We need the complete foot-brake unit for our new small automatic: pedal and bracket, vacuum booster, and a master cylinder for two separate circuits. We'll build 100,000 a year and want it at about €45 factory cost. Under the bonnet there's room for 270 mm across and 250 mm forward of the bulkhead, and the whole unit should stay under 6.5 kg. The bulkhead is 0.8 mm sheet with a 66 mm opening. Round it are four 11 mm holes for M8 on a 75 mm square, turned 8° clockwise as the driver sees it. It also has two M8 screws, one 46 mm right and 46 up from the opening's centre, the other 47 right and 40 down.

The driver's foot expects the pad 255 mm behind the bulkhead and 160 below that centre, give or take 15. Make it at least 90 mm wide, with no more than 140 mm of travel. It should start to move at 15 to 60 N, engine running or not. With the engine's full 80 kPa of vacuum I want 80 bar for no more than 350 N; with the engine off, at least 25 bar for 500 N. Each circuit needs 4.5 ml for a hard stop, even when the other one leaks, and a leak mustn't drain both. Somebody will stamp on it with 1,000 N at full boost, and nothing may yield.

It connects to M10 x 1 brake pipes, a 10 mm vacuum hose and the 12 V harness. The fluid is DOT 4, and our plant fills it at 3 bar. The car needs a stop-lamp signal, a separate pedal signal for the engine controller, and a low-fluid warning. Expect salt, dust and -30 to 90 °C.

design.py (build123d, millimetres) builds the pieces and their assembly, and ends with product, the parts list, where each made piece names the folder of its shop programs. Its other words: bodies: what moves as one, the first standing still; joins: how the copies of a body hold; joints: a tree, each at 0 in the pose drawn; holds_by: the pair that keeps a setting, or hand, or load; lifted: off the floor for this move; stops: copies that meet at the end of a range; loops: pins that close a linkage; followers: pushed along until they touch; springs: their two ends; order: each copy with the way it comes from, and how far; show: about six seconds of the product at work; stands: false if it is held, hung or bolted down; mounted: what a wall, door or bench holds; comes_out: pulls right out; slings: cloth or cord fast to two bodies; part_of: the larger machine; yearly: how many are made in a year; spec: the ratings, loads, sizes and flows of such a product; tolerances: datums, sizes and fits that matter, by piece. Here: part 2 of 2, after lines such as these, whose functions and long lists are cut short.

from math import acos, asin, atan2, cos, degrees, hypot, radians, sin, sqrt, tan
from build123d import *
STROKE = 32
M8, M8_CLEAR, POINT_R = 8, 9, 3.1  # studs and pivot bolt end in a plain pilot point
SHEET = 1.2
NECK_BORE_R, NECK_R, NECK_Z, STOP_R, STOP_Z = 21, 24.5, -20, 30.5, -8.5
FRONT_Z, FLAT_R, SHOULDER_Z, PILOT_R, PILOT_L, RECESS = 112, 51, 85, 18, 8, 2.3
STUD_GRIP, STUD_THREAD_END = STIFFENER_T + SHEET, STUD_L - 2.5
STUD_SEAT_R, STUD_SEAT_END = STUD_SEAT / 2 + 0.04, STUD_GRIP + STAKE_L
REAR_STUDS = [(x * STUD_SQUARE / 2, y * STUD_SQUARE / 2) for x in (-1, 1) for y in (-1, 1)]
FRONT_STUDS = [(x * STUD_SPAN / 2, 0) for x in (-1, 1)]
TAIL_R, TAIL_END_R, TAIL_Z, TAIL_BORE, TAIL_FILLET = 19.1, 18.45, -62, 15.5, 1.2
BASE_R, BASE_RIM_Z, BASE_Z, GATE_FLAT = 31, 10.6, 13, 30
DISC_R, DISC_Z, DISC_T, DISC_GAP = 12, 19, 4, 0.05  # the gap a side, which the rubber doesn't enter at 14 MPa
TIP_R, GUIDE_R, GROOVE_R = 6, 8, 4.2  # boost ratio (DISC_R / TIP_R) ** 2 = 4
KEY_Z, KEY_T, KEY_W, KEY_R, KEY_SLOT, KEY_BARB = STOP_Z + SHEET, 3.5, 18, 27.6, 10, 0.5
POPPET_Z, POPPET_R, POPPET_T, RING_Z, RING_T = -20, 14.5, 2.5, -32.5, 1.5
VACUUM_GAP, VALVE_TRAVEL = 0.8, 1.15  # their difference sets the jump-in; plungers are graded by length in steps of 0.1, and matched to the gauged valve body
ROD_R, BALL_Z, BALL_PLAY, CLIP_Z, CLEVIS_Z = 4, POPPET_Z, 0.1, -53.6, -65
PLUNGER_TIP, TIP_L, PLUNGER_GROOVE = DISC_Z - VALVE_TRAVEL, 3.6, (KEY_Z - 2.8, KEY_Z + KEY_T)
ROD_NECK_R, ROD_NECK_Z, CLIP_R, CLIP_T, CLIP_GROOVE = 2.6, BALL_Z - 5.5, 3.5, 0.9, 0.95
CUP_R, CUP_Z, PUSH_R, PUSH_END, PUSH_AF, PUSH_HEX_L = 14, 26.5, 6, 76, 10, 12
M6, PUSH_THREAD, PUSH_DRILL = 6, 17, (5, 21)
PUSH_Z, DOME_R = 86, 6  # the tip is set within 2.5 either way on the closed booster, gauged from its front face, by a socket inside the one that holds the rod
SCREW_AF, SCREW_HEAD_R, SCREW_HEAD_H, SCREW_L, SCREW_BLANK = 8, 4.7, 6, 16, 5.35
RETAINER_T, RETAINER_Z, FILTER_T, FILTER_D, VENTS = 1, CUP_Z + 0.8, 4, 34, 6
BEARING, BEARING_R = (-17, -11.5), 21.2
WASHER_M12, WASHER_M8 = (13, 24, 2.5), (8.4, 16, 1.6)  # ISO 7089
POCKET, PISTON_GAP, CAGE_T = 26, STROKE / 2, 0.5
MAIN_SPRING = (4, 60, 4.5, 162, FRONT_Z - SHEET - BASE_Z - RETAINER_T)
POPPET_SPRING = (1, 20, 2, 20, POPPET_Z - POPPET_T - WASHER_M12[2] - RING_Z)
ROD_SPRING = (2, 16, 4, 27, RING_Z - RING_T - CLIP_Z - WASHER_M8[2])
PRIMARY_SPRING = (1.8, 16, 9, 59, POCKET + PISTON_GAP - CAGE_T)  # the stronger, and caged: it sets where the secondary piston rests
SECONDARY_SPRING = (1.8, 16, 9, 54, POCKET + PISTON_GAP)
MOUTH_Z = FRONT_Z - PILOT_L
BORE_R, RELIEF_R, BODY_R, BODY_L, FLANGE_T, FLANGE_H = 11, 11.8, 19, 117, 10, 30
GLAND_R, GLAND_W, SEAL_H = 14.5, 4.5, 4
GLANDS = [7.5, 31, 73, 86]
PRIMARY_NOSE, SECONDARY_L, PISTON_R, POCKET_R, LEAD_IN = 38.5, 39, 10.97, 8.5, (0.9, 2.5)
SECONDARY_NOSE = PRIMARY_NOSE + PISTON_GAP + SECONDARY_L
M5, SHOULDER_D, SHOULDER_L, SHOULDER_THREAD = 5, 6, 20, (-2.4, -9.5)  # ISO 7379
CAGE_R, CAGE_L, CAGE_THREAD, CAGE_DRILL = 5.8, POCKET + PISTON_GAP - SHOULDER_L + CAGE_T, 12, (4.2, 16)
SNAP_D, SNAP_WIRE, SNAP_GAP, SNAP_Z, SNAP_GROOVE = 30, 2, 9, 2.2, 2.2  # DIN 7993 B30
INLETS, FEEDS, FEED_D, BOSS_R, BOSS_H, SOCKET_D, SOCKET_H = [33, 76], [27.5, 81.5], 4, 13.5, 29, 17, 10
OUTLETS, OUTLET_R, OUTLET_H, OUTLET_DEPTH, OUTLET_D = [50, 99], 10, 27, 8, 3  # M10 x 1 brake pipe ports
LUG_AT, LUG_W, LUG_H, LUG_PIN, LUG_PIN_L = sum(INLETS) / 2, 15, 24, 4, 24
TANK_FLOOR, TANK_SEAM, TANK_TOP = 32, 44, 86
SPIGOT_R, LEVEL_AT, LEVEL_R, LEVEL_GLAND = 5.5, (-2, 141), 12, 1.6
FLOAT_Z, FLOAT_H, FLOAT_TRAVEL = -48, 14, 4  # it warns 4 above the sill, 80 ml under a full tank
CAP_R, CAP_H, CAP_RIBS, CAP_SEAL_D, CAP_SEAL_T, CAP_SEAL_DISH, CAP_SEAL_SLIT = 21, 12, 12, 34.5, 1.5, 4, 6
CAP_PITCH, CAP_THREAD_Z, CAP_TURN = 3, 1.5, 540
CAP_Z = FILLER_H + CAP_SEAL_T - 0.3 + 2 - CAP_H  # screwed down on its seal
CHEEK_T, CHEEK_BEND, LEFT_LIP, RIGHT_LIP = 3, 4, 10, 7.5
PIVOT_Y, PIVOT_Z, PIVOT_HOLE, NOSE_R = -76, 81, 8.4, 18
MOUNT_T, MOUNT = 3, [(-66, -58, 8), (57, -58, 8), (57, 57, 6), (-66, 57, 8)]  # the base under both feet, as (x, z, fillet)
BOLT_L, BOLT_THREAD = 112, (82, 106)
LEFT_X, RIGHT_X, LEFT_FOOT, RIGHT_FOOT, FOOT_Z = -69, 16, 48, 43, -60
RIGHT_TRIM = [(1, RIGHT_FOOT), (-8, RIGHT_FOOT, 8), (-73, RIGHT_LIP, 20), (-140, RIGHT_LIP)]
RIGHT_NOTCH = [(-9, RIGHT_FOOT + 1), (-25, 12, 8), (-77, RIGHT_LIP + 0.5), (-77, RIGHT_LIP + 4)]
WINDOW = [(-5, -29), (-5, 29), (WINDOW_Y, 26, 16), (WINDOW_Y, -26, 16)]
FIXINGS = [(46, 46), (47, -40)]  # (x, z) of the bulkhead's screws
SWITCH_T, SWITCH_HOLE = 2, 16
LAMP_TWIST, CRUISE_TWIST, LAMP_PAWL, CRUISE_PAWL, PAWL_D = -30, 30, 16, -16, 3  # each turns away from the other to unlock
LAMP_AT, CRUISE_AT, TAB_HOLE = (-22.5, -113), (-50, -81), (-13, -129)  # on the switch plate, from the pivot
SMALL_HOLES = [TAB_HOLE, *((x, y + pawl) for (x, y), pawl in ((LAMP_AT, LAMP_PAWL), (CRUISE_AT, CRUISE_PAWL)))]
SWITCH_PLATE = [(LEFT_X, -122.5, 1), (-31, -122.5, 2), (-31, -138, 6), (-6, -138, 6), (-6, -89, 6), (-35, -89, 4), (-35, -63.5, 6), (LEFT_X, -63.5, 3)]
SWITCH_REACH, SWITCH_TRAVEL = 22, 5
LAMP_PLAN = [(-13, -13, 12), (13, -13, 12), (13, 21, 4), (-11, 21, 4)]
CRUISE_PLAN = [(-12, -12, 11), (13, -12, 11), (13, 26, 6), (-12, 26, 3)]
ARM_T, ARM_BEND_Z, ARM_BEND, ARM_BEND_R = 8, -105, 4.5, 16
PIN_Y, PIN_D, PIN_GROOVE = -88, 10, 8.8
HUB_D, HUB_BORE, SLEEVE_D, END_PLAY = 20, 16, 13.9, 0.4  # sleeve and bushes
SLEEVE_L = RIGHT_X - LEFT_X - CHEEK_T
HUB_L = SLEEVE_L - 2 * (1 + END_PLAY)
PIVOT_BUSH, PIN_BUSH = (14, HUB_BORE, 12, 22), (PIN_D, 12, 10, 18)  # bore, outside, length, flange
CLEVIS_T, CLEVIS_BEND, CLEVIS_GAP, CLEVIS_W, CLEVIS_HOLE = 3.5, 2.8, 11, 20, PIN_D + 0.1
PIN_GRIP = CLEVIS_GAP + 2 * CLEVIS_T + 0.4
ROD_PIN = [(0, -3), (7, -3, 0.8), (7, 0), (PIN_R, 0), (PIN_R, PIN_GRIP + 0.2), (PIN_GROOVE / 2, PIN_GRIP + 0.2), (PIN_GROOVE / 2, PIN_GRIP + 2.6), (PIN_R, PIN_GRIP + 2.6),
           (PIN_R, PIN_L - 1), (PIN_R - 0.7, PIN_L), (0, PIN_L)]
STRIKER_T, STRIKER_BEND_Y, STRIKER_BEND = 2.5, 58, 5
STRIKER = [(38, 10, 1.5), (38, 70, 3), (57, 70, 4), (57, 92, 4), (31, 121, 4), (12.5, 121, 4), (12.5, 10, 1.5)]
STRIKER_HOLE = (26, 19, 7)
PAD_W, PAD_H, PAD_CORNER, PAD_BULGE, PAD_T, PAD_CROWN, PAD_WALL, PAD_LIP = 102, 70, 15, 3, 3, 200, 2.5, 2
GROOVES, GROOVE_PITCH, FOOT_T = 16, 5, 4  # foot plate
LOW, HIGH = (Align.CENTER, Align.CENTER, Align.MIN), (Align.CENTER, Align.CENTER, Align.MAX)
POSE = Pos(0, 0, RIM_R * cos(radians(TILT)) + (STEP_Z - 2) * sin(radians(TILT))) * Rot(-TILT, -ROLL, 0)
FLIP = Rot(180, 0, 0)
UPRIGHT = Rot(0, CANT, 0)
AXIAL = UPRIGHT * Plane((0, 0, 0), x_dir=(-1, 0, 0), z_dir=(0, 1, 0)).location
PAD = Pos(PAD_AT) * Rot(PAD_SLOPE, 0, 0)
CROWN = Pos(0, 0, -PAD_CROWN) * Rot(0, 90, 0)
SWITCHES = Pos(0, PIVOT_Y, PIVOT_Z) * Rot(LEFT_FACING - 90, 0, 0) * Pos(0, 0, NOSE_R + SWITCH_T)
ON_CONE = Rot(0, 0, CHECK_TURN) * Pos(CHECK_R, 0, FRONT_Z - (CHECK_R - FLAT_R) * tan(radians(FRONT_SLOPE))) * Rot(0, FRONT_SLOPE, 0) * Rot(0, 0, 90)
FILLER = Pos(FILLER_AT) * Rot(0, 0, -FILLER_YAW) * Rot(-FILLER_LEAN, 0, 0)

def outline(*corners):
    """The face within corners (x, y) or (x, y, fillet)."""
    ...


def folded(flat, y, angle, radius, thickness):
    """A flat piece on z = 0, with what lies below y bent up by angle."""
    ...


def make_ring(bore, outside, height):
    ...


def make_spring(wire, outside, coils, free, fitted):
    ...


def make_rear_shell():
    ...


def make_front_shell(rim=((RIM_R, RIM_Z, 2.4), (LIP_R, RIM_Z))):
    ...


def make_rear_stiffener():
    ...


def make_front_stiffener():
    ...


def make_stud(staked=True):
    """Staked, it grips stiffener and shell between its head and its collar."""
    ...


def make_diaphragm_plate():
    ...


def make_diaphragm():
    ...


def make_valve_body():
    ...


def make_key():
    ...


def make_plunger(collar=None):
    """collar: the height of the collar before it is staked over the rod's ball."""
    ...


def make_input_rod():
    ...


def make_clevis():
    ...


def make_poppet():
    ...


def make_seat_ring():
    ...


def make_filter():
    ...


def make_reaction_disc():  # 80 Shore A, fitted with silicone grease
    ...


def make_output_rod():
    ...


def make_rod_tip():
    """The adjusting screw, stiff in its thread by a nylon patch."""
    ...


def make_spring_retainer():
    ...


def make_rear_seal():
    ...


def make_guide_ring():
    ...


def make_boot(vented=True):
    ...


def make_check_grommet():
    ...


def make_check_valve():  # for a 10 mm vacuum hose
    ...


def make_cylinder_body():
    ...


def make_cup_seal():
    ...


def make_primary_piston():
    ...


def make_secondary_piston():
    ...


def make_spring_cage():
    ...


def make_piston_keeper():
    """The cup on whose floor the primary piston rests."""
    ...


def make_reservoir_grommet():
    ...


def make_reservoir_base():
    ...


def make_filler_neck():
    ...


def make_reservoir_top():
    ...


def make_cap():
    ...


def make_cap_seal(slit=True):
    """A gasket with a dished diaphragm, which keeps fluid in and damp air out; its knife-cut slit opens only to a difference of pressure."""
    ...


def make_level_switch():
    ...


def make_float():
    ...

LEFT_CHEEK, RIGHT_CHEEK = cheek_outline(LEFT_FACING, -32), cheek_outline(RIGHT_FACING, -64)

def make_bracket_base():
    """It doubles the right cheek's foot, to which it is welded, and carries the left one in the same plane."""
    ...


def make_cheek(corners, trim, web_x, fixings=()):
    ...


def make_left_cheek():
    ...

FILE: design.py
def make_right_cheek():
    with BuildPart() as cheek:
        add(make_cheek(RIGHT_CHEEK, RIGHT_TRIM, RIGHT_X, FIXINGS))
        with BuildSketch():  # room for the boot
            add(outline(*WINDOW))
        extrude(amount=CHEEK_T + 1, mode=Mode.SUBTRACT)
        with BuildSketch(Plane.XZ):  # the lower flange falls away sooner than the upper
            add(outline(*RIGHT_NOTCH))
        extrude(amount=80, mode=Mode.SUBTRACT)
    return cheek.part

def twist_hole(x, y):
    """A square hole with two notches that let a switch's lugs through."""
    r = SWITCH_HOLE / 2
    half = [(r, r, r - 3.1), (3, r), (3, r + 3, 1), (-3, r + 3, 1), (-3, r), (-r, r, r - 3.1)]
    return [(x + side * c[0], y + side * c[1], *c[2:]) for side in (1, -1) for c in half]


def make_switch_plate():
    with BuildPart() as plate:
        with BuildSketch():
            add(outline(*SWITCH_PLATE))
            for place in (LAMP_AT, CRUISE_AT):
                add(outline(*twist_hole(*place)), mode=Mode.SUBTRACT)
        extrude(amount=SWITCH_T)
        with Locations(SMALL_HOLES):
            Hole(PAWL_D / 2 + 0.1)
    return plate.part


def connector(width, height, length, across, rows, corner=1.5):
    """A socket with its contact pins."""
    with BuildPart() as socket:
        with BuildSketch():
            RectangleRounded(width, height, corner)
        extrude(amount=length)
        offset(amount=-1.2, openings=socket.faces().sort_by(Axis.Z)[-1])
        with GridLocations(width / (across + 0.6), height / (rows + 0.6), across, rows):
            Box(0.8, 2, length - 2, align=LOW)
    return socket.part


def switch_base(height, plan, twist, pawl):
    """What both switches have at the plate: a base, a neck whose lugs lock behind the plate, and a sprung pawl that ends the turn in its hole."""
    with BuildPart() as base:
        with BuildSketch():
            add(outline(*plan))
        extrude(amount=height)
        with BuildSketch():
            Circle(SWITCH_HOLE / 2 - 0.1)
        extrude(amount=-8)
        with BuildSketch(Plane.XY.offset(-SWITCH_T)):
            SlotOverall(SWITCH_HOLE + 5, 5, rotation=90 - twist)
        extrude(amount=-3)
        with Locations((0, pawl)):
            Cone(PAWL_D / 2 - 0.3, PAWL_D / 2, 0.8, align=HIGH)
        with Locations((0, 0, -8)):
            Cylinder(3.1, 18, align=LOW, mode=Mode.SUBTRACT)
        with Locations((0, 0, -2)):
            Cylinder(4.1, 12, align=LOW, mode=Mode.SUBTRACT)
    return base.part


def make_lamp_switch():
    with BuildPart() as switch:
        add(switch_base(26, LAMP_PLAN, LAMP_TWIST, LAMP_PAWL))
        with Locations((0, 0, 26)):
            Cone(12, 11, 10, align=LOW)
        fillet(switch.edges().sort_by(Axis.Z)[-1], 1.5)
        with Locations((0, 0, 36)):
            Hole(8.5, 0.6)
        with Locations((0, 22, 26)):
            add(connector(17, 17, 14, 2, 2))
            with Locations((9, 6)):  # guide rib for the plug
                Box(3, 5, 14, align=LOW)
    return switch.part


def make_cruise_switch():
    with BuildPart() as switch:
        add(switch_base(18, CRUISE_PLAN, CRUISE_TWIST, CRUISE_PAWL))
        with Locations((13, 0, 0)):
            Box(8, 10, 9, align=LOW)  # locking tab
        with Locations((-2, -15, 0)):
            Box(12, 14, 5, align=LOW)
        with BuildSketch(Plane.XY.offset(18)):
            add(outline(*CRUISE_PLAN))
            with Locations((-3, 26)):
                Circle(7.5)
        extrude(amount=20)
        fillet(switch.edges().group_by(Axis.Z)[-1], 1)
        with BuildSketch(Plane.XY.offset(38)):
            with Locations((-1, 2)):
                Circle(11)
            with Locations((-1, 13)):
                Rectangle(21, 18)
        extrude(amount=10)
        fillet(switch.edges().group_by(Axis.Z)[-1], 1)
        with Locations((-1, 2, 48)):
            Cylinder(10, 0.8, align=LOW)
        with Locations((-3, 27.5, 38)):
            add(connector(11, 10, 8, 2, 1, 4))
    return switch.part


def make_switch_plunger():
    with BuildPart() as plunger:
        Cylinder(3, SWITCH_REACH + SWITCH_TRAVEL, align=LOW)
        fillet(plunger.edges().sort_by(Axis.Z)[0], 1.5)
        with Locations((0, 0, SWITCH_REACH - 2 + SWITCH_TRAVEL)):
            Cylinder(4, 3, align=LOW)
    return plunger.part


# Pedal

def under_pad(up, depth):
    """A point of the flat arm that comes to lie behind the foot plate."""
    p = (PAD * Pos(0, up, -PAD_T - FOOT_T - depth - up ** 2 / (2 * PAD_CROWN))).position
    return p.Y, ARM_BEND_Z + (p.Z - ARM_BEND_Z) / cos(radians(ARM_BEND)) - ARM_T * 0.6 * tan(radians(ARM_BEND))


ARM = [(-58, PIVOT_Z + 16, 16), (-91, PIVOT_Z + 16, 15), (-108, 20, 150), (-111, -62, 140), (-148, -141, 110), (-212, -172, 50), (*under_pad(20, 0), 2), (*under_pad(-4, 0), 2),
       (*under_pad(-4, 12), 5), (-200, -186, 100), (-118, -152, 110), (-84, -80, 140), (-75, 10, 200)]


def make_arm():
    with BuildPart() as flat:
        with BuildSketch():
            add(outline(*ARM))
        extrude(amount=ARM_T)
        with Locations((PIVOT_Y, PIVOT_Z)):
            Hole(HUB_D / 2 + 0.1)
        with Locations((PIN_Y, 0)):
            Hole(PIN_BUSH[1] / 2)
    return folded(flat.part, ARM_BEND_Z, ARM_BEND, ARM_BEND_R, ARM_T)


def make_hub():
    return make_ring(HUB_BORE, HUB_D, HUB_L)


def make_sleeve():
    return make_ring(PIVOT_HOLE, SLEEVE_D, SLEEVE_L)


def make_striker():
    with BuildPart() as flat:
        with BuildSketch():
            add(outline(*STRIKER))
        extrude(amount=STRIKER_T)
        with Locations(STRIKER_HOLE[:2]):
            Hole(STRIKER_HOLE[2] / 2)
    return folded(flat.part, STRIKER_BEND_Y, STRIKER_BEND, STRIKER_T, STRIKER_T)


def pad_outline(inset):
    x, y, r = PAD_W / 2 - inset, PAD_H / 2 - inset, PAD_CORNER - inset
    return [(a * u, a * v, f) for a in (1, -1) for u, v, f in ((x - PAD_BULGE, -y, r), (x + 0.5, 0, 120 - inset), (x - PAD_BULGE, y, r))]


def pad_layer(inset, top, bottom):
    """A slice of the crowned pad, between two depths under its face."""
    with BuildPart() as layer:
        with BuildSketch(Plane.XY.offset(1)):
            add(outline(*pad_outline(inset)))
        extrude(amount=-20)
        with Locations(CROWN):
            Cylinder(PAD_CROWN - top, 2 * PAD_W, mode=Mode.INTERSECT)
            Cylinder(PAD_CROWN - bottom, 2 * PAD_W, mode=Mode.SUBTRACT)
    return layer.part


def make_foot_plate():
    return pad_layer(PAD_WALL, PAD_T, PAD_T + FOOT_T)


def make_pad():
    with BuildPart() as pad:
        add(pad_layer(0, 0, PAD_T + FOOT_T + PAD_LIP))
        fillet(pad.faces().sort_by(Axis.Z)[-1].edges(), 2.5)
        with Locations(CROWN):
            with Locations([(0, 0, (k - (GROOVES - 1) / 2) * GROOVE_PITCH) for k in range(GROOVES)]):
                Torus(PAD_CROWN - 0.2, 1, mode=Mode.SUBTRACT)
        add(make_foot_plate(), mode=Mode.SUBTRACT)
        add(pad_layer(PAD_WALL + 4, PAD_T, 15), mode=Mode.SUBTRACT)  # the lip hooks behind the foot plate
    return pad.part

def make_rod_pin():
    with BuildPart() as pin:
        with BuildSketch(Plane.XZ):
            add(outline(*ROD_PIN))
        revolve()
    return pin.part


def make_pin_retainer():
    with BuildPart() as retainer:
        with BuildSketch(Plane.XZ):
            add(outline((5.1, 0), (13.5, 0), (13.4, 4, 1), (11.6, 4), (11.5, 1.2), (6.3, 1.2), (6.1, 2.5), (PIN_GROOVE / 2 + 0.1, 2.5), (PIN_GROOVE / 2 + 0.1, 1.2)))
        revolve()
        with PolarLocations(7.5, 4):  # slits make four fingers that snap into the pin's groove
            Box(7, 1.2, 10, mode=Mode.SUBTRACT)
    return retainer.part


# Standard parts

def make_bush(bore, outside, length, flange):
    with BuildPart() as bush:
        with BuildSketch(Plane.XZ):
            add(outline((bore / 2, 0.7), (bore / 2 + 0.3, 1), (flange / 2, 1, 0.2), (flange / 2, 0), (outside / 2, 0), (outside / 2, 1.8 - length), (outside / 2 - 0.46, 1 - length), (bore / 2, 1 - length)))
        revolve()
    return bush.part


def hexagon(height):
    """An M8 hexagon with chamfered corners."""
    with BuildPart() as body:
        with BuildSketch():
            RegularPolygon(6.5, 6, major_radius=False)
        extrude(amount=height)
        with BuildSketch(Plane.XZ):
            add(outline((0, 0), (6.5, 0), (7.6, 0.8), (7.6, height - 0.8), (6.5, height), (0, height)))
        revolve(mode=Mode.INTERSECT)
    return body.part


def make_flange_nut():
    with BuildPart() as nut:
        add(hexagon(8))
        with BuildSketch(Plane.XZ):
            add(outline((0, 0), (8.95, 0), (8.95, 1.2), (6.4, 2.3), (0, 2.3)))
        revolve()
        Hole(M8 / 2)
    return nut.part


def make_snap_ring():
    with BuildPart() as ring:
        Torus(SNAP_D / 2, SNAP_WIRE / 2, major_angle=360 - 2 * degrees(asin(SNAP_GAP / SNAP_D)), align=None)
    return ring.part


def make_cage_screw():
    top, (neck, tip) = SHOULDER_L + 4.5, SHOULDER_THREAD
    with BuildPart() as screw:
        with BuildSketch(Plane.XZ):
            add(outline((0, top), (5, top, 0.4), (5, SHOULDER_L), (SHOULDER_D / 2, SHOULDER_L), (SHOULDER_D / 2, 0), (1.93, 0), (1.93, neck), (M5 / 2, neck), (M5 / 2, tip, 0.5), (0, tip)))
        revolve()
        with BuildSketch(Plane.XY.offset(top)):
            RegularPolygon(1.5, 6, major_radius=False)
        extrude(amount=-2.4, mode=Mode.SUBTRACT)
    return screw.part


def make_bolt():
    with BuildPart() as bolt:
        add(hexagon(5.3))
        with BuildSketch(Plane.XZ):
            add(outline((0, 0), (M8 / 2, 0), (M8 / 2, 0.8 - BOLT_THREAD[1]), (POINT_R, -BOLT_THREAD[1]), (POINT_R, -BOLT_L, 0.5), (0, -BOLT_L)))
        revolve()
    return bolt.part


def make_e_clip():
    with BuildPart() as clip:
        add(make_ring(2 * CLIP_R, 14, CLIP_T))
        with Locations((6, 0)):
            Box(12, 5.8, 2 * CLIP_T, mode=Mode.SUBTRACT)
    return clip.part


def make_o_ring(bore, cord):
    with BuildPart() as ring:
        Torus((bore + cord) / 2, cord / 2)
    return ring.part


def make_spring_pin():
    with BuildPart() as pin:
        Cylinder(LUG_PIN / 2, LUG_PIN_L, align=HIGH)
        chamfer(pin.edges().filter_by(GeomType.CIRCLE), 0.75, 0.4)
        Hole(LUG_PIN / 2 - 0.8)
        with Locations((0, -LUG_PIN / 2)):
            Box(0.48, LUG_PIN, 2 * LUG_PIN_L, mode=Mode.SUBTRACT)
    return pin.part


def axial(z=0, x=0, y=0):
    return POSE * AXIAL * Pos(x, y, z)


def across(x, y=0, z=0):
    return POSE * Pos(x, y, z) * Plane.YZ.location


def upright(*place):
    return POSE * UPRIGHT * Pos(*place)


def on_filler(z=0):
    return POSE * UPRIGHT * FILLER * Pos(0, 0, z)


def on_plate(place, z=0):
    return POSE * SWITCHES * Pos(*place, z)


if __name__ == "__main__":
    stud, nut, cup_seal, grommet = make_stud(), make_flange_nut(), make_cup_seal(), make_reservoir_grommet()
    pivot_bush, switch_plunger = make_bush(*PIVOT_BUSH), make_switch_plunger()
    hub_x = LEFT_X + CHEEK_T + 1 + END_PLAY
    assembly = Compound(children=[
        axial() * make_rear_shell(),  # Rear shell-1
        axial() * make_front_shell(),  # Front shell-1
        axial(SHEET) * make_rear_stiffener(),  # Rear stiffener-1
        axial(FRONT_Z - SHEET) * make_front_stiffener(),  # Front stiffener-1
        *[axial(STUD_GRIP, *p) * FLIP * stud for p in REAR_STUDS],  # Stud
        *[axial(FRONT_Z - STUD_GRIP, *p) * stud for p in FRONT_STUDS],  # Stud
        axial() * make_diaphragm_plate(),  # Diaphragm plate-1
        axial() * make_diaphragm(),  # Diaphragm-1
        axial() * make_valve_body(),  # Valve body-1
        axial(KEY_Z) * make_key(),  # Key-1
        axial() * make_plunger(),  # Valve plunger-1
        axial() * make_input_rod(),  # Input rod-1
        POSE * Pos(0, CLEVIS_Z) * Rot(90, 0, 0) * make_clevis(),  # Clevis-1
        axial(POPPET_Z) * make_poppet(),  # Poppet-1
        axial(POPPET_Z - POPPET_T) * FLIP * make_ring(*WASHER_M12),  # Poppet washer-1
        axial(RING_Z) * make_spring(*POPPET_SPRING),  # Poppet spring-1
        axial(RING_Z - RING_T) * make_seat_ring(),  # Seat ring-1
        axial(CLIP_Z + WASHER_M8[2]) * make_spring(*ROD_SPRING),  # Rod spring-1
        axial(CLIP_Z) * make_ring(*WASHER_M8),  # Rod washer-1
        axial(CLIP_Z - CLIP_T) * make_e_clip(),  # Rod clip-1
        axial(TAIL_Z) * make_filter(),  # Air filter-1
        axial(DISC_Z) * make_reaction_disc(),  # Reaction disc-1
        axial() * make_output_rod(),  # Output rod-1
        axial(PUSH_Z - SCREW_HEAD_H) * make_rod_tip(),  # Rod tip-1
        axial() * make_spring_retainer(),  # Spring retainer-1
        axial(BASE_Z + RETAINER_T) * make_spring(*MAIN_SPRING),  # Main spring-1
        axial() * make_rear_seal(),  # Rear seal-1
        axial() * make_guide_ring(),  # Guide ring-1
        axial() * make_boot(),  # Boot-1
        axial() * ON_CONE * make_check_grommet(),  # Check valve grommet-1
        axial() * ON_CONE * make_check_valve(),  # Check valve-1
        axial(FRONT_Z - RECESS / 2) * make_o_ring(2 * PILOT_R, 3),  # O-ring-1
        axial(MOUTH_Z) * make_cylinder_body(),  # Cylinder body-1
        *[axial(MOUTH_Z + z) * cup_seal for z in GLANDS[:2]],  # Cup seal
        axial(MOUTH_Z + GLANDS[2] + GLAND_W) * FLIP * cup_seal,  # Cup seal-3
        axial(MOUTH_Z + GLANDS[3]) * cup_seal,  # Cup seal-4
        axial(MOUTH_Z + PRIMARY_NOSE) * make_primary_piston(),  # Primary piston-1
        axial(MOUTH_Z + SECONDARY_NOSE) * make_secondary_piston(),  # Secondary piston-1
        axial(MOUTH_Z + PRIMARY_NOSE - POCKET) * make_spring(*PRIMARY_SPRING),  # Primary spring-1
        axial(MOUTH_Z + PRIMARY_NOSE + PISTON_GAP) * make_spring_cage(),  # Spring cage-1
        axial(MOUTH_Z + PRIMARY_NOSE - POCKET) * make_cage_screw(),  # Cage screw, thread lock-1
        axial(MOUTH_Z + SECONDARY_NOSE - POCKET) * make_spring(*SECONDARY_SPRING),  # Secondary spring-1
        axial(MOUTH_Z) * make_piston_keeper(),  # Piston keeper-1
        axial(MOUTH_Z + SNAP_Z) * make_snap_ring(),  # Snap ring-1
        *[axial(FRONT_Z + FLANGE_T, *p) * nut for p in FRONT_STUDS],  # Nut
        *[axial(-MOUNT_T - CHEEK_T, *p) * FLIP * nut for p in REAR_STUDS],  # Nut
        *[upright(0, MOUTH_Z + z, BOSS_H) * grommet for z in INLETS],  # Reservoir grommet
        upright(0, 0, 0) * make_reservoir_base(),  # Reservoir base-1
        upright(0, 0, 0) * make_reservoir_top(),  # Reservoir top-1
        upright(LUG_PIN_L / 2, MOUTH_Z + LUG_AT, LUG_H) * Rot(0, 90, 0) * make_spring_pin(),  # Reservoir pin-1
        upright(*LEVEL_AT, TANK_TOP) * make_level_switch(),  # Level switch-1
        upright(*LEVEL_AT, TANK_TOP + LEVEL_GLAND / 2) * make_o_ring(2 * LEVEL_R, 2),  # Level switch seal-1
        upright(*LEVEL_AT, TANK_TOP + FLOAT_Z) * make_float(),  # Float-1
        on_filler() * make_filler_neck(),  # Filler neck-1
        on_filler(CAP_Z + CAP_H - 2 - CAP_SEAL_T) * make_cap_seal(),  # Cap seal-1
        on_filler(CAP_Z) * make_cap(),  # Cap-1
        POSE * Plane.XZ.location * make_bracket_base(),  # Bracket base-1
        across(LEFT_X, -MOUNT_T) * make_left_cheek(),  # Left cheek-1
        across(RIGHT_X, -MOUNT_T) * make_right_cheek(),  # Right cheek-1
        on_plate((0, 0), -SWITCH_T) * make_switch_plate(),  # Switch plate-1
        on_plate(LAMP_AT) * make_lamp_switch(),  # Lamp switch-1
        on_plate(LAMP_AT, -SWITCH_REACH) * switch_plunger,  # Lamp switch plunger-1
        on_plate(CRUISE_AT) * make_cruise_switch(),  # Cruise switch-1
        on_plate(CRUISE_AT, -SWITCH_REACH) * switch_plunger,  # Cruise switch plunger-1
        across(-ARM_T / 2) * make_arm(),  # Pedal arm-1
        across(hub_x, PIVOT_Y, PIVOT_Z) * make_hub(),  # Hub-1
        across(hub_x, PIVOT_Y, PIVOT_Z) * FLIP * pivot_bush,  # Pivot bush-1
        across(hub_x + HUB_L, PIVOT_Y, PIVOT_Z) * pivot_bush,  # Pivot bush-2
        across(LEFT_X + CHEEK_T, PIVOT_Y, PIVOT_Z) * make_sleeve(),  # Sleeve-1
        across(LEFT_X, PIVOT_Y, PIVOT_Z) * FLIP * make_bolt(),  # Pivot bolt-1
        across(RIGHT_X + CHEEK_T, PIVOT_Y, PIVOT_Z) * nut,  # Pivot nut-1
        on_plate((0, 0), -SWITCH_REACH - STRIKER_T) * Rot(0, 0, 180) * make_striker(),  # Striker-1
        POSE * PAD * make_foot_plate(),  # Foot plate-1
        POSE * PAD * make_pad(),  # Pedal pad-1
        across(ARM_T / 2, PIN_Y) * make_bush(*PIN_BUSH),  # Pin bush-1
        across(-CLEVIS_GAP / 2 - CLEVIS_T, PIN_Y) * make_rod_pin(),  # Rod pin-1
        across(PIN_GRIP - CLEVIS_GAP / 2 - CLEVIS_T, PIN_Y) * make_pin_retainer(),  # Pin retainer-1
    ])


def at(place):
    return list(place.position)


def way(place, *direction):
    return list((place * Pos(*direction)).position - place.position)


def made(name, material, finish, **more):
    return {name: {"folder": name.lower().replace(" ", "_"), "material": material, "finish": finish, **more}}


def bought(name, what, material, finish, grams, **more):
    return {name: {"bought": what, "material": material, "finish": finish, "grams": grams, **more}}


def put(copies, direction, travel, **more):
    return {"put": copies.split("; "), "from": direction, "travel": travel, **more}


def first(copy):
    return {"put": [copy]}


def coil(copy, rear, front, z, spring):
    return {"copy": copy, "from": [rear, at(axial(z))], "to": [front, at(axial(z + spring[-1]))]}


def swing(push):
    """The pedal's angle at which the rod's ball has gone so far."""
    arm, rod, y = hypot(PIN_Y - PIVOT_Y, PIVOT_Z), BALL_Z - PIN_Y, BALL_Z + push - PIVOT_Y
    reach = hypot(y, PIVOT_Z)
    return degrees(atan2(y, PIVOT_Z) - acos((arm ** 2 + reach ** 2 - rod ** 2) / (2 * arm * reach)) - atan2(PIN_Y - PIVOT_Y, PIVOT_Z))


FORWARD, BACK, RIGHT, LEFT = way(POSE, 0, 1, 0), way(POSE, 0, -1, 0), way(POSE, 1, 0, 0), way(POSE, -1, 0, 0)
UP, SIDE, OUT, FILL = way(axial(), 0, 1, 0), way(axial(), -1, 0, 0), way(on_plate((0, 0)), 0, 0, 1), way(on_filler(), 0, 0, 1)
FULL_SWING = swing(STROKE + VALVE_TRAVEL)
DC01, S235, S355, C10C, EPDM, SPRING = "steel DC01", "mild steel S235", "structural steel S355", "cold-heading steel C10C", "rubber EPDM", "spring steel"
LAMP, CRUISE = "stop lamp switch 12 V 10 A, self-adjusting, twist-lock, 4 pins", "pedal position switch 12 V 1 A, self-adjusting, twist-lock, 2 pins"
LEVEL, CHECK = "float level switch with reed contact 12 V 0.5 A", "booster vacuum check valve with grommet, for 10 mm hose"
NUT, NUT_THREAD = "serrated flange nut M8, class 8, zinc plated, DIN 6923", [{"male": False, "d": M8, "pitch": 1.25, "from": [0, 0, 0], "to": [0, 0, 8]}]

product = {
    "name": "Car brake pedal with vacuum booster and master cylinder",
    "yearly": 100000,
    "pieces": {
        **made("Rear shell", S355, "black paint"),
        **made("Front shell", S355, "black paint", set=True),
        **made("Rear stiffener", S355, "zinc steel"),
        **made("Front stiffener", S355, "zinc steel"),
        **made("Stud", "bolt steel 23MnB4", "blackened steel", set=True, threads=[{"male": True, "d": M8, "pitch": 1.25, "from": [0, 0, STUD_SEAT_END + 1.3], "to": [0, 0, STUD_THREAD_END]}]),
        **made("Diaphragm plate", S355, "zinc steel"),
        **made("Diaphragm", EPDM, "black rubber"),
        **made("Valve body", "PBT-GF30", "dark grey plastic"),
        **made("Key", "steel C45", "blackened steel"),
        **made("Valve plunger", C10C, "zinc steel", set=True),
        **made("Input rod", C10C, "zinc steel"),
        **made("Clevis", S355, "zinc steel"),
        **made("Poppet", EPDM, "black rubber"),
        **made("Poppet spring", SPRING, "steel"),
        **made("Seat ring", DC01, "zinc steel"),
        **made("Rod spring", SPRING, "steel"),
        **made("Air filter", "foam", "grey foam"),
        **made("Reaction disc", "rubber NBR", "black rubber"),
        **made("Output rod", C10C, "zinc steel", threads=[{"male": False, "d": M6, "pitch": 1, "from": [0, 0, PUSH_END], "to": [0, 0, PUSH_END - PUSH_THREAD]}]),
        **made("Rod tip", "bolt steel 23MnB4", "zinc steel", threads=[{"male": True, "d": M6, "pitch": 1, "from": [0, 0, -1.3], "to": [0, 0, -SCREW_L]}]),
        **made("Spring retainer", DC01, "zinc steel"),
        **made("Main spring", SPRING, "steel"),
        **made("Rear seal", EPDM, "black rubber"),
        **made("Guide ring", "acetal (POM)", "white plastic"),
        **made("Boot", EPDM, "#6f7a82 plastic"),
        **made("Cylinder body", "aluminium A356", "aluminium",  # heat treated to T6 before it is machined
               threads=[{"male": False, "d": 10, "pitch": 1, "from": [OUTLET_H, 0, z], "to": [OUTLET_H - OUTLET_DEPTH, 0, z]} for z in OUTLETS]),
        **made("Cup seal", EPDM, "black rubber"),
        **made("Primary piston", "aluminium 6061-T6", "aluminium", threads=[{"male": False, "d": M5, "pitch": 0.8, "from": [0, 0, -POCKET], "to": [0, 0, -POCKET - CAGE_THREAD]}]),
        **made("Secondary piston", "aluminium 6061-T6", "aluminium"),
        **made("Primary spring", SPRING, "steel"),
        **made("Spring cage", DC01, "blackened steel"),
        **made("Secondary spring", SPRING, "steel"),
        **made("Piston keeper", DC01, "zinc steel"),
        **made("Reservoir grommet", EPDM, "black rubber"),
        **made("Reservoir base", "PP", "#d8dcd8 plastic"),
        **made("Reservoir top", "PP", "#d8dcd8 plastic"),
        **made("Filler neck", "PP", "#d8dcd8 plastic"),
        **made("Cap seal", EPDM, "black rubber"),
        **made("Cap", "PP", "black plastic"),
        **made("Bracket base", S355, "#55565a paint"),
        **made("Left cheek", S355, "#55565a paint"),
        **made("Right cheek", S355, "#55565a paint"),
        **made("Switch plate", DC01, "#55565a paint"),
        **made("Pedal arm", S355, "black paint"),
        **made("Hub", S235, "black paint"),
        **made("Sleeve", S355, "zinc steel"),
        **made("Striker", S235, "black paint"),
        **made("Foot plate", S355, "black paint"),
        **made("Pedal pad", EPDM, "black rubber"),
        **made("Rod pin", "bolt steel 23MnB4", "zinc steel"),
        **made("Pin retainer", "acetal (POM)", "white plastic"),
        "Poppet washer": {"bought": "ISO7089 M12"},
        "Rod washer": {"bought": "ISO7089 M8"},
        "Rod clip": {"bought": "DIN6799 7"},
        "O-ring": {"bought": "ORING 36x3", "material": EPDM},
        "Level switch seal": {"bought": "ORING 24x2", "material": EPDM},
        **bought("Pivot bolt", "hexagon bolt M8 x 112 with plain shank and pilot point, class 8.8", "steel, class 8.8", "zinc steel", 48,
                 threads=[{"male": True, "d": M8, "pitch": 1.25, "from": [0, 0, -BOLT_THREAD[0]], "to": [0, 0, -BOLT_THREAD[1]]}]),
        **bought("Pivot nut", NUT, "steel, class 8", "zinc steel", 7.9, threads=NUT_THREAD),
        **bought("Nut", NUT, "steel, class 8", "blackened steel", 7.9, threads=NUT_THREAD),
        **bought("Snap ring", "round wire snap ring DIN 7993 B30, in a bore 30, wire 2", SPRING, "steel, oiled", 2.1),
        **bought("Cage screw, thread lock", "shoulder screw 6 x 20, M5, ISO 7379, 12.9", "alloy steel 12.9", "blackened steel", 8.2,
                 threads=[{"male": True, "d": M5, "pitch": 0.8, "from": [0, 0, SHOULDER_THREAD[0]], "to": [0, 0, SHOULDER_THREAD[1]]}]),
        **bought("Pivot bush", "flanged plain bush 14 x 16 x 12, flange 22, plastic", "filled pa6 with solid lubricant", "dark grey plastic", 1.1),
        **bought("Pin bush", "flanged plain bush 10 x 12 x 10, flange 18, plastic", "filled pa6 with solid lubricant", "dark grey plastic", 0.7),
        **bought("Reservoir pin", "slotted spring pin ISO 8752 4 x 24, heavy duty, 11.24 kN", SPRING, "oiled spring steel", 1.4),

        **bought("Check valve", CHECK, "PA6", "black plastic", 10),
        **bought("Check valve grommet", CHECK, EPDM, "black rubber", 2),
        **bought("Level switch", LEVEL, "PP", "black plastic", 9),
        **bought("Float", LEVEL, "PP", "black plastic", 3),
        **bought("Lamp switch", LAMP, "PA6-GF30", "black plastic", 25),
        **bought("Lamp switch plunger", LAMP, "acetal (POM)", "black plastic", 1),
        **bought("Cruise switch", CRUISE, "PA6-GF30", "white plastic", 23),
        **bought("Cruise switch plunger", CRUISE, "acetal (POM)", "black plastic", 1),
    },
    "bodies": {
        "frame": ["Rear shell-1"],
        "pedal": ["Pedal arm-1", "Hub-1", "Pivot bush-1", "Pivot bush-2", "Pin bush-1", "Striker-1", "Foot plate-1", "Pedal pad-1"],
        "rod": ["Input rod-1", "Clevis-1", "Rod washer-1", "Rod clip-1", "Rod pin-1", "Pin retainer-1"],
        "plunger": ["Valve plunger-1"],
        "poppet": ["Poppet-1", "Poppet washer-1"],
        "power piston": ["Valve body-1", "Diaphragm plate-1", "Key-1", "Seat ring-1", "Air filter-1", "Reaction disc-1", "Output rod-1", "Rod tip-1", "Spring retainer-1", "Boot-1"],
        "primary": ["Primary piston-1", "Cage screw, thread lock-1"],
        "secondary": ["Secondary piston-1", "Spring cage-1"],
        "lamp plunger": ["Lamp switch plunger-1"],
        "cruise plunger": ["Cruise switch plunger-1"],
        "float": ["Float-1"],
        "cap": ["Cap-1", "Cap seal-1"],
    },
    "joins": [
        *[[f"Stud-{n}", f"{'Rear' if n < 5 else 'Front'} {piece}-1", how] for n in range(1, 7) for piece, how in (("stiffener", "press"), ("shell", "stake"))],  # the knurl takes the nut's 20 N m
        *[[f"{end} stiffener-1", f"{end} shell-1", "glue"] for end in ("Rear", "Front")],  # epoxy sealer over the whole face: it rings each hole in the shell and fills the stud's knurl there
        ["Front shell-1", "Rear shell-1", "crimp"],
        ["Rear seal-1", "Rear shell-1", "snap"],
        ["Guide ring-1", "Rear seal-1", "snap"],
        ["Check valve grommet-1", "Front shell-1", "snap"],
        ["Diaphragm-1", "Valve body-1", "press"],
        ["Key-1", "Valve body-1", "snap"],
        ["Boot-1", "Valve body-1", "snap"],
        ["Air filter-1", "Valve body-1", "press"],
        ["Poppet-1", "Poppet washer-1", "overmould"],  # vulcanised onto the primed washer, which keeps its face flat and off the vacuum seat
        ["Clevis-1", "Input rod-1", "weld"],  # butt projection weld
        ["Pin retainer-1", "Rod pin-1", "snap"],
        *[[f"Reservoir grommet-{n}", copy, "press"] for n in (1, 2) for copy in ("Cylinder body-1", "Reservoir base-1")],
        ["Snap ring-1", "Cylinder body-1", "snap"],
        ["Reservoir top-1", "Reservoir base-1", "weld"],  # hot-plate weld, along rim and baffles
        ["Reservoir pin-1", "Cylinder body-1", "press"],
        ["Level switch-1", "Reservoir top-1", "snap"],
        ["Filler neck-1", "Reservoir top-1", "weld"],  # hot-plate weld
        ["Cap seal-1", "Cap-1", "snap"],  # pushed past the thread, and snug in the bore
        ["Bracket base-1", "Right cheek-1", "weld"],  # MAG, along the roots of web and flanges
        ["Switch plate-1", "Left cheek-1", "weld"],  # MAG, along the flange
        ["Lamp switch-1", "Switch plate-1", "snap"],  # a twist-lock, as the next
        ["Cruise switch-1", "Switch plate-1", "snap"],
        ["Hub-1", "Pedal arm-1", "weld"],  # MAG fillets, as the next two
        ["Striker-1", "Hub-1", "weld"],
        ["Foot plate-1", "Pedal arm-1", "weld"],
        ["Pedal pad-1", "Foot plate-1", "snap"],
        ["Pivot bush-1", "Hub-1", "press"],
        ["Pivot bush-2", "Hub-1", "press"],
        ["Pin bush-1", "Pedal arm-1", "press"],
    ],
    "joints": [
        {"name": "pedal", "type": "hinge", "on": "frame", "moves": "pedal", "at": at(across(0, PIVOT_Y, PIVOT_Z)), "axis": RIGHT, "range": [0, FULL_SWING], "lifted": True},
        {"name": "rod", "type": "hinge", "on": "pedal", "moves": "rod", "at": at(across(0, PIN_Y)), "axis": RIGHT},
        {"name": "plunger", "type": "slide", "on": "frame", "moves": "plunger", "at": at(axial()), "axis": FORWARD, "range": [0, STROKE + VALVE_TRAVEL]},
        {"name": "power piston", "type": "slide", "on": "frame", "moves": "power piston", "at": at(axial(BEARING[0])), "axis": FORWARD, "range": [0, STROKE]},
        {"name": "poppet", "type": "slide", "on": "power piston", "moves": "poppet", "at": at(axial(POPPET_Z)), "axis": FORWARD, "range": [0, VACUUM_GAP]},
        {"name": "primary", "type": "slide", "on": "frame", "moves": "primary", "at": at(axial(MOUTH_Z)), "axis": FORWARD, "range": [0, STROKE]},
        {"name": "secondary", "type": "slide", "on": "frame", "moves": "secondary", "at": at(axial(MOUTH_Z + GLANDS[2])), "axis": FORWARD, "range": [0, PISTON_GAP]},
        {"name": "lamp switch", "type": "slide", "on": "frame", "moves": "lamp plunger", "at": at(on_plate(LAMP_AT)), "axis": OUT, "range": [-SWITCH_TRAVEL, 0]},
        {"name": "cruise switch", "type": "slide", "on": "frame", "moves": "cruise plunger", "at": at(on_plate(CRUISE_AT)), "axis": OUT, "range": [-SWITCH_TRAVEL, 0]},
        {"name": "float", "type": "slide", "on": "frame", "moves": "float", "at": at(upright(*LEVEL_AT, TANK_TOP + FLOAT_Z)), "axis": UP, "range": [0, FLOAT_TRAVEL], "holds_by": "load"},
        {"name": "cap", "type": "screw", "on": "frame", "moves": "cap", "at": at(on_filler(CAP_Z)), "axis": FILL, "pitch": CAP_PITCH, "range": [0, CAP_TURN], "comes_out": True,
         "holds_by": ["Cap seal-1", "Filler neck-1"]},
    ],
    "loops": [{"type": "ball", "between": ["rod", "plunger"], "at": at(axial(BALL_Z))}],
    "followers": [
        {"joint": "power piston", "between": ["Reaction disc-1", "Valve plunger-1"], "toward": -1},  # as without vacuum; with it, the air let in drives the piston
        {"joint": "poppet", "between": ["Poppet-1", "Valve plunger-1"], "toward": 1},
        {"joint": "primary", "between": ["Primary piston-1", "Rod tip-1"], "toward": -1},
        {"joint": "secondary", "between": ["Spring cage-1", "Cage screw, thread lock-1"], "toward": 1},  # dry; filled, the rear chamber's pressure drives it
        {"joint": "lamp switch", "between": ["Lamp switch plunger-1", "Striker-1"], "toward": -1},
        {"joint": "cruise switch", "between": ["Cruise switch plunger-1", "Striker-1"], "toward": -1},
    ],
    "stops": [
        {"joint": "pedal", "at": 0, "between": ["Valve plunger-1", "Key-1"]},
        {"joint": "power piston", "at": 0, "between": ["Key-1", "Rear shell-1"]},
        {"joint": "primary", "at": 0, "between": ["Primary piston-1", "Piston keeper-1"]},
        {"joint": "primary", "at": STROKE, "between": ["Primary piston-1", "Secondary piston-1"]},
        {"joint": "secondary", "at": PISTON_GAP, "between": ["Secondary piston-1", "Cylinder body-1"]},
    ],
    "springs": [
        coil("Main spring-1", "power piston", "frame", BASE_Z + RETAINER_T, MAIN_SPRING),
        coil("Poppet spring-1", "power piston", "poppet", RING_Z, POPPET_SPRING),
        coil("Rod spring-1", "rod", "power piston", CLIP_Z + WASHER_M8[2], ROD_SPRING),
        coil("Primary spring-1", "primary", "secondary", MOUTH_Z + PRIMARY_NOSE - POCKET, PRIMARY_SPRING),
        coil("Secondary spring-1", "secondary", "frame", MOUTH_Z + SECONDARY_NOSE - POCKET, SECONDARY_SPRING),
        {"copy": "Boot-1", "from": ["power piston", at(axial(TAIL_Z))], "to": ["frame", at(axial(STOP_Z - 2))]},  # a bellows without preload, its cuff on the shell's neck
    ],
    "slings": [["Diaphragm-1", "frame", "power piston"]],  # it rolls between shell and plate, and is no stop
    "order": [
        first("Rear shell-1"),
        put("Rear stiffener-1", FORWARD, 55),
        put("Stud-1; Stud-2; Stud-3; Stud-4", FORWARD, 35),
        {"group": "rear seal", "steps": [first("Rear seal-1"), put("Guide ring-1", FORWARD, 10)]},
        put("@rear seal", FORWARD, 30),
        {"group": "rod", "steps": [
            first("Input rod-1"), put("Clevis-1", BACK, 10), put("Air filter-1", FORWARD, 50), put("Rod clip-1", SIDE, 15), put("Rod washer-1", FORWARD, 40),
            put("Rod spring-1", FORWARD, 40), put("Seat ring-1", FORWARD, 30), put("Poppet spring-1", FORWARD, 30),
            {"group": "poppet", "steps": [first("Poppet washer-1"), put("Poppet-1", FORWARD, 15)]}, put("@poppet", FORWARD, 20), put("Valve plunger-1", FORWARD, 15)]},
        {"group": "power piston", "steps": [
            first("Valve body-1"), put("Diaphragm plate-1", BACK, 115), put("Diaphragm-1", BACK, 125), put("@rod", BACK, 85), put("Key-1", SIDE, 55),
            put("Reaction disc-1", FORWARD, 10), put("Output rod-1", FORWARD, 15), put("Spring retainer-1", FORWARD, 70)]},
        put("@power piston", FORWARD, 150),
        put("Main spring-1", FORWARD, 80),
        {"group": "front shell", "steps": [first("Front shell-1"), put("Front stiffener-1", BACK, 70), put("Stud-5; Stud-6", BACK, 35),
                                           put("Check valve-1; Check valve grommet-1", way(axial() * ON_CONE, 0, 0, 1), 15)]},
        put("@front shell", FORWARD, 75),
        put("Rod tip-1", FORWARD, 55),
        put("Boot-1", BACK, 95),
        {"group": "reservoir", "steps": [
            first("Reservoir base-1"), put("Reservoir top-1", UP, 10), put("Filler neck-1", FILL, 10), put("Level switch seal-1", UP, 5), put("Level switch-1; Float-1", UP, 55),
            {"group": "cap", "steps": [first("Cap-1"), put("Cap seal-1", way(on_filler(), 0, 0, -1), 12)]}, put("@cap", FILL, 10, lead=CAP_PITCH, at=at(on_filler()))]},
        {"group": "master cylinder", "steps": [
            first("Cylinder body-1"), put("Cup seal-4", BACK, 95), put("Cup seal-3", BACK, 85), put("Cup seal-2", BACK, 40), put("Cup seal-1", BACK, 15),
            put("Secondary spring-1", BACK, 115), put("Secondary piston-1", BACK, 100),
            {"group": "primary", "steps": [first("Primary piston-1"), put("Primary spring-1", FORWARD, 30), put("Spring cage-1", FORWARD, 25), put("Cage screw, thread lock-1", FORWARD, 55)]},
            put("@primary", BACK, 60), put("Piston keeper-1", BACK, 40), put("Snap ring-1", BACK, 40),
            put("Reservoir grommet-1; Reservoir grommet-2", UP, 15), put("@reservoir", UP, 20), put("Reservoir pin-1", SIDE, 30), put("O-ring-1", BACK, 45)]},
        put("@master cylinder", FORWARD, 70),
        put("Nut-1; Nut-2", FORWARD, 15),
        {"group": "pedal", "steps": [
            first("Pedal arm-1"), put("Hub-1", LEFT, 25), put("Striker-1", way(on_plate((0, 0)), 0, -1, 0), 10), put("Foot plate-1", way(POSE * PAD, 0, 0, 1), 10),
            put("Pedal pad-1", way(POSE * PAD, 0, 0, 1), 15), put("Pivot bush-1", LEFT, 15), put("Pivot bush-2", RIGHT, 15), put("Pin bush-1", RIGHT, 15), put("Sleeve-1", LEFT, 90)]},
        {"group": "right cheek", "steps": [first("Right cheek-1"), put("Bracket base-1", FORWARD, 10)]},
        {"group": "bracket", "steps": [
            first("Left cheek-1"), put("Switch plate-1", OUT, 10), put("@pedal", RIGHT, 40), put("@right cheek", RIGHT, 90), put("Pivot bolt-1", LEFT, 115), put("Pivot nut-1", RIGHT, 30)]},
        put("@bracket", BACK, 110),
        put("Pin retainer-1", BACK, 30),
        {"put": ["Rod pin-1"], "path": [way(POSE, -28, 0, 0), way(POSE, 0, 0, -100)]},
        {"put": ["Nut-3"], "path": [way(POSE, 0, -60, 0), way(POSE, 40, 0, 0)]},
        put("Nut-4", BACK, 110),
        {"put": ["Nut-5"], "path": [way(POSE, 0, -60, 0), way(POSE, 0, 0, -60)]},
        {"put": ["Nut-6"], "path": [way(POSE, 0, -45, 0), way(POSE, 0, 0, 80)]},
        put("Lamp switch-1; Lamp switch plunger-1", OUT, 30, turn={"at": at(on_plate(LAMP_AT)), "axis": OUT, "angle": LAMP_TWIST}),
        put("Cruise switch-1; Cruise switch plunger-1", OUT, 30, turn={"at": at(on_plate(CRUISE_AT)), "axis": OUT, "angle": CRUISE_TWIST}),
    ],
    "show": [{"move": {"pedal": FULL_SWING / 2}, "seconds": 1.2}, {"move": {"pedal": 0}, "seconds": 1}, {"move": {"pedal": FULL_SWING}, "seconds": 2}, {"move": {"pedal": 0}, "seconds": 1.6}],
    "spec": {
        "grams": 5750,
        "volts": 12,
        "mates": [["Cylinder body-1", "M10x1"], ["Stud-1", "M8"]],
        "work": [{"drive": "pedal", "by": "foot", "out": "primary", "travel": STROKE}],
        "loads": [{"on": "Pedal pad-1", "newtons": 1000, "way": way(POSE * PAD, 0, 0, -1), "at": at(POSE * PAD)}, {"in": "Cylinder body-1", "bar": 170}],  # that foot, with full boost
        "flows": [{"of": "air", "bar": 0.8, "in": at(axial(RING_Z - 8, 12)), "out": at(axial(4, 33)), "open": {"pedal": swing(VALVE_TRAVEL)}, "shut": {"pedal": 0}}],
    },
    "tolerances": {  # the gaps round the reaction disc
        "Valve body": {"features": [{"at": [TIP_R, 0, DISC_Z - 1], "size": [-0.05, 0.05]}, {"at": [DISC_R - DISC_GAP, 0, DISC_Z - 1], "size": [-0.1, 0.05]}]},
        "Valve plunger": {"features": [{"at": [TIP_R - DISC_GAP, 0, PLUNGER_TIP - 1], "size": "h8"}]},
        "Output rod": {"features": [{"at": [DISC_R, 0, DISC_Z], "size": [-0.04, 0.04]}]},
    },
    "stands": False,
    "part_of": "car",
    "mounted": ["Rear shell-1"],  # in the car, the four nuts clamp the bulkhead between this shell and the bracket
}
